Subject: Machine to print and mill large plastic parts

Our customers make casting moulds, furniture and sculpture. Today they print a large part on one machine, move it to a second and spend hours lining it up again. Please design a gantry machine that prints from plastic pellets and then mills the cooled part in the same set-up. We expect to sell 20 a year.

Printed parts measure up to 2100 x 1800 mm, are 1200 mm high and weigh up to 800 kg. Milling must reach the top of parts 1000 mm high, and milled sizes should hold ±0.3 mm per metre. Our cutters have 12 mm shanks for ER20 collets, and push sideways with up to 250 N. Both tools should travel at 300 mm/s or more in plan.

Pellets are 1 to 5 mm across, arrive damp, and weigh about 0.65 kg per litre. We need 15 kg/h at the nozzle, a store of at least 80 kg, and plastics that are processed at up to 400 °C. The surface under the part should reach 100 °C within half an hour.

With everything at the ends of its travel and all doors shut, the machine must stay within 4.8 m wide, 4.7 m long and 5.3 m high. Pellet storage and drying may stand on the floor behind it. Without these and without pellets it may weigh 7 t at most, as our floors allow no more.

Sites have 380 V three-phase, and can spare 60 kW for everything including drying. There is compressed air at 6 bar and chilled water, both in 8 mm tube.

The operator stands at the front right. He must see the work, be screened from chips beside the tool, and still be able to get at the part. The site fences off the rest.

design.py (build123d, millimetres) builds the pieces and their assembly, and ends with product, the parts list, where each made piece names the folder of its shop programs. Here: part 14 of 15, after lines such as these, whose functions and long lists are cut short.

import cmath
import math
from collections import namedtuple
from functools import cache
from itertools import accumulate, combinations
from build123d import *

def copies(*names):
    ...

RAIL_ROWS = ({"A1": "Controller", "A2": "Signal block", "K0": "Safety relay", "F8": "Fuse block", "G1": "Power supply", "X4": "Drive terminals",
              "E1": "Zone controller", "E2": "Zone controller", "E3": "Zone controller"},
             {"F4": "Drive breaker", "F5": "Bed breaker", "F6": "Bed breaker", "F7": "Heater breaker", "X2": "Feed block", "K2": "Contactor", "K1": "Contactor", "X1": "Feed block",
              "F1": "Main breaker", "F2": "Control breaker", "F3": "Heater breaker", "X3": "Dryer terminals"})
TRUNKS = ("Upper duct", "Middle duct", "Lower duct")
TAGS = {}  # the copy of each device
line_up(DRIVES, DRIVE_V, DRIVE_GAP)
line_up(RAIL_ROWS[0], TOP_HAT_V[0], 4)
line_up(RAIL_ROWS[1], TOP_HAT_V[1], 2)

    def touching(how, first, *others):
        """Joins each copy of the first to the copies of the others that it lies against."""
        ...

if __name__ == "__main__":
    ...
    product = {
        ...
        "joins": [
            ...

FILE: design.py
            ["Sight pane-1", "Lower ram cover-1", "glue"], ["Shield pane-1", "Shield skin-1", "glue"], ["Status lamp-1", "Cap hood-1", "glue"],  # elastic sealant, which lets the plastic grow
            *[[f"{name} gearbox hub-1", f"{name} motor shaft-1", "clamp"] for name in ("Table", "Saddle", "Extruder")],
            ["Coupling key-1", "Ball screw-1", "press"], ["Coupling-1", "Ball screw-1", "clamp"], ["Coupling-1", "Ram motor shaft-1", "clamp"], ["Free support bearing-1", "Ball screw-1", "press"],
            ["Thrust bearing shaft ring-1", "Quill-1", "press"],
            ["Quill bearing outer-1", "Bearing housing-1", "press"], ["Quill bearing inner-1", "Quill-1", "press"], ["Screw key-1", "Extruder screw-1", "press"],
            ["Feed chute-1", "Feed housing-1", "glue"],  # retaining compound in its socket
            ["Exhaust filter-1", "Receiver stub-1", "clamp"], ["Lever grip-1", "Valve lever-1", "press"],
            ["Spindle clamp-1", "Spindle-1", "clamp"], ["Collet-1", "Cutter-1", "clamp"],
            ["Bin lid-1", "Bin drum-1", "rests"],  # the two toggle latches hold it down
            *touching("press", "Dowel", "Front joint flange", "Rear joint flange", "Column seat", "Column foot", "Column cap", "Beam foot"),
            ["Shaft seal-1", "Feed housing-1", "press"], ["Receiver window-1", "Receiver shell-1", "glue"], *touching("tie", "Barrel jacket", "Band heater"),
            ["Hose cuff-1", "Receiver inlet-1", "clamp"], ["Hose cuff-2", "Bin outlet-1", "clamp"], ["Hose grommet-1", "Service face-1", "snap"],
            *touching("weld", "Earth stud", "Cabinet door", "Diaphragm"), ["Earth stud-1", "Cabinet walls-1", "weld"],
            ["Interlock magnet-1", "Shield skin-1", "glue"], ["Door magnet-1", "Cabinet door-1", "glue"],
            ["Door seal-1", "Cabinet walls-1", "glue"], ["Hinge seal-1", "Cabinet walls-1", "glue"], *touching("glue", "Door wiper", "Cabinet floor", "Cabinet roof"),
            ["Tray edge strip-1", "Cable tray-1", "snap"], ["Cap edge strip-1", "Chain mast-1", "snap"], ["Roof edge strip-1", "Cabinet roof-1", "snap"],
            ["Screen grommet-1", "Cabinet walls-1", "snap"], ["Cabinet fan-1", "Cabinet walls-1", "snap"],
            *[[lid, duct, "snap"] for lid, duct in zip(copies("Duct lid", "Riser lid"), copies(*TRUNKS, "Riser duct"))],
            *[[TAGS[tag], rail, "snap"] for rail, tags in zip(copies("Top-hat rail"), RAIL_ROWS) for tag in tags],  # their own spring clips
        ],
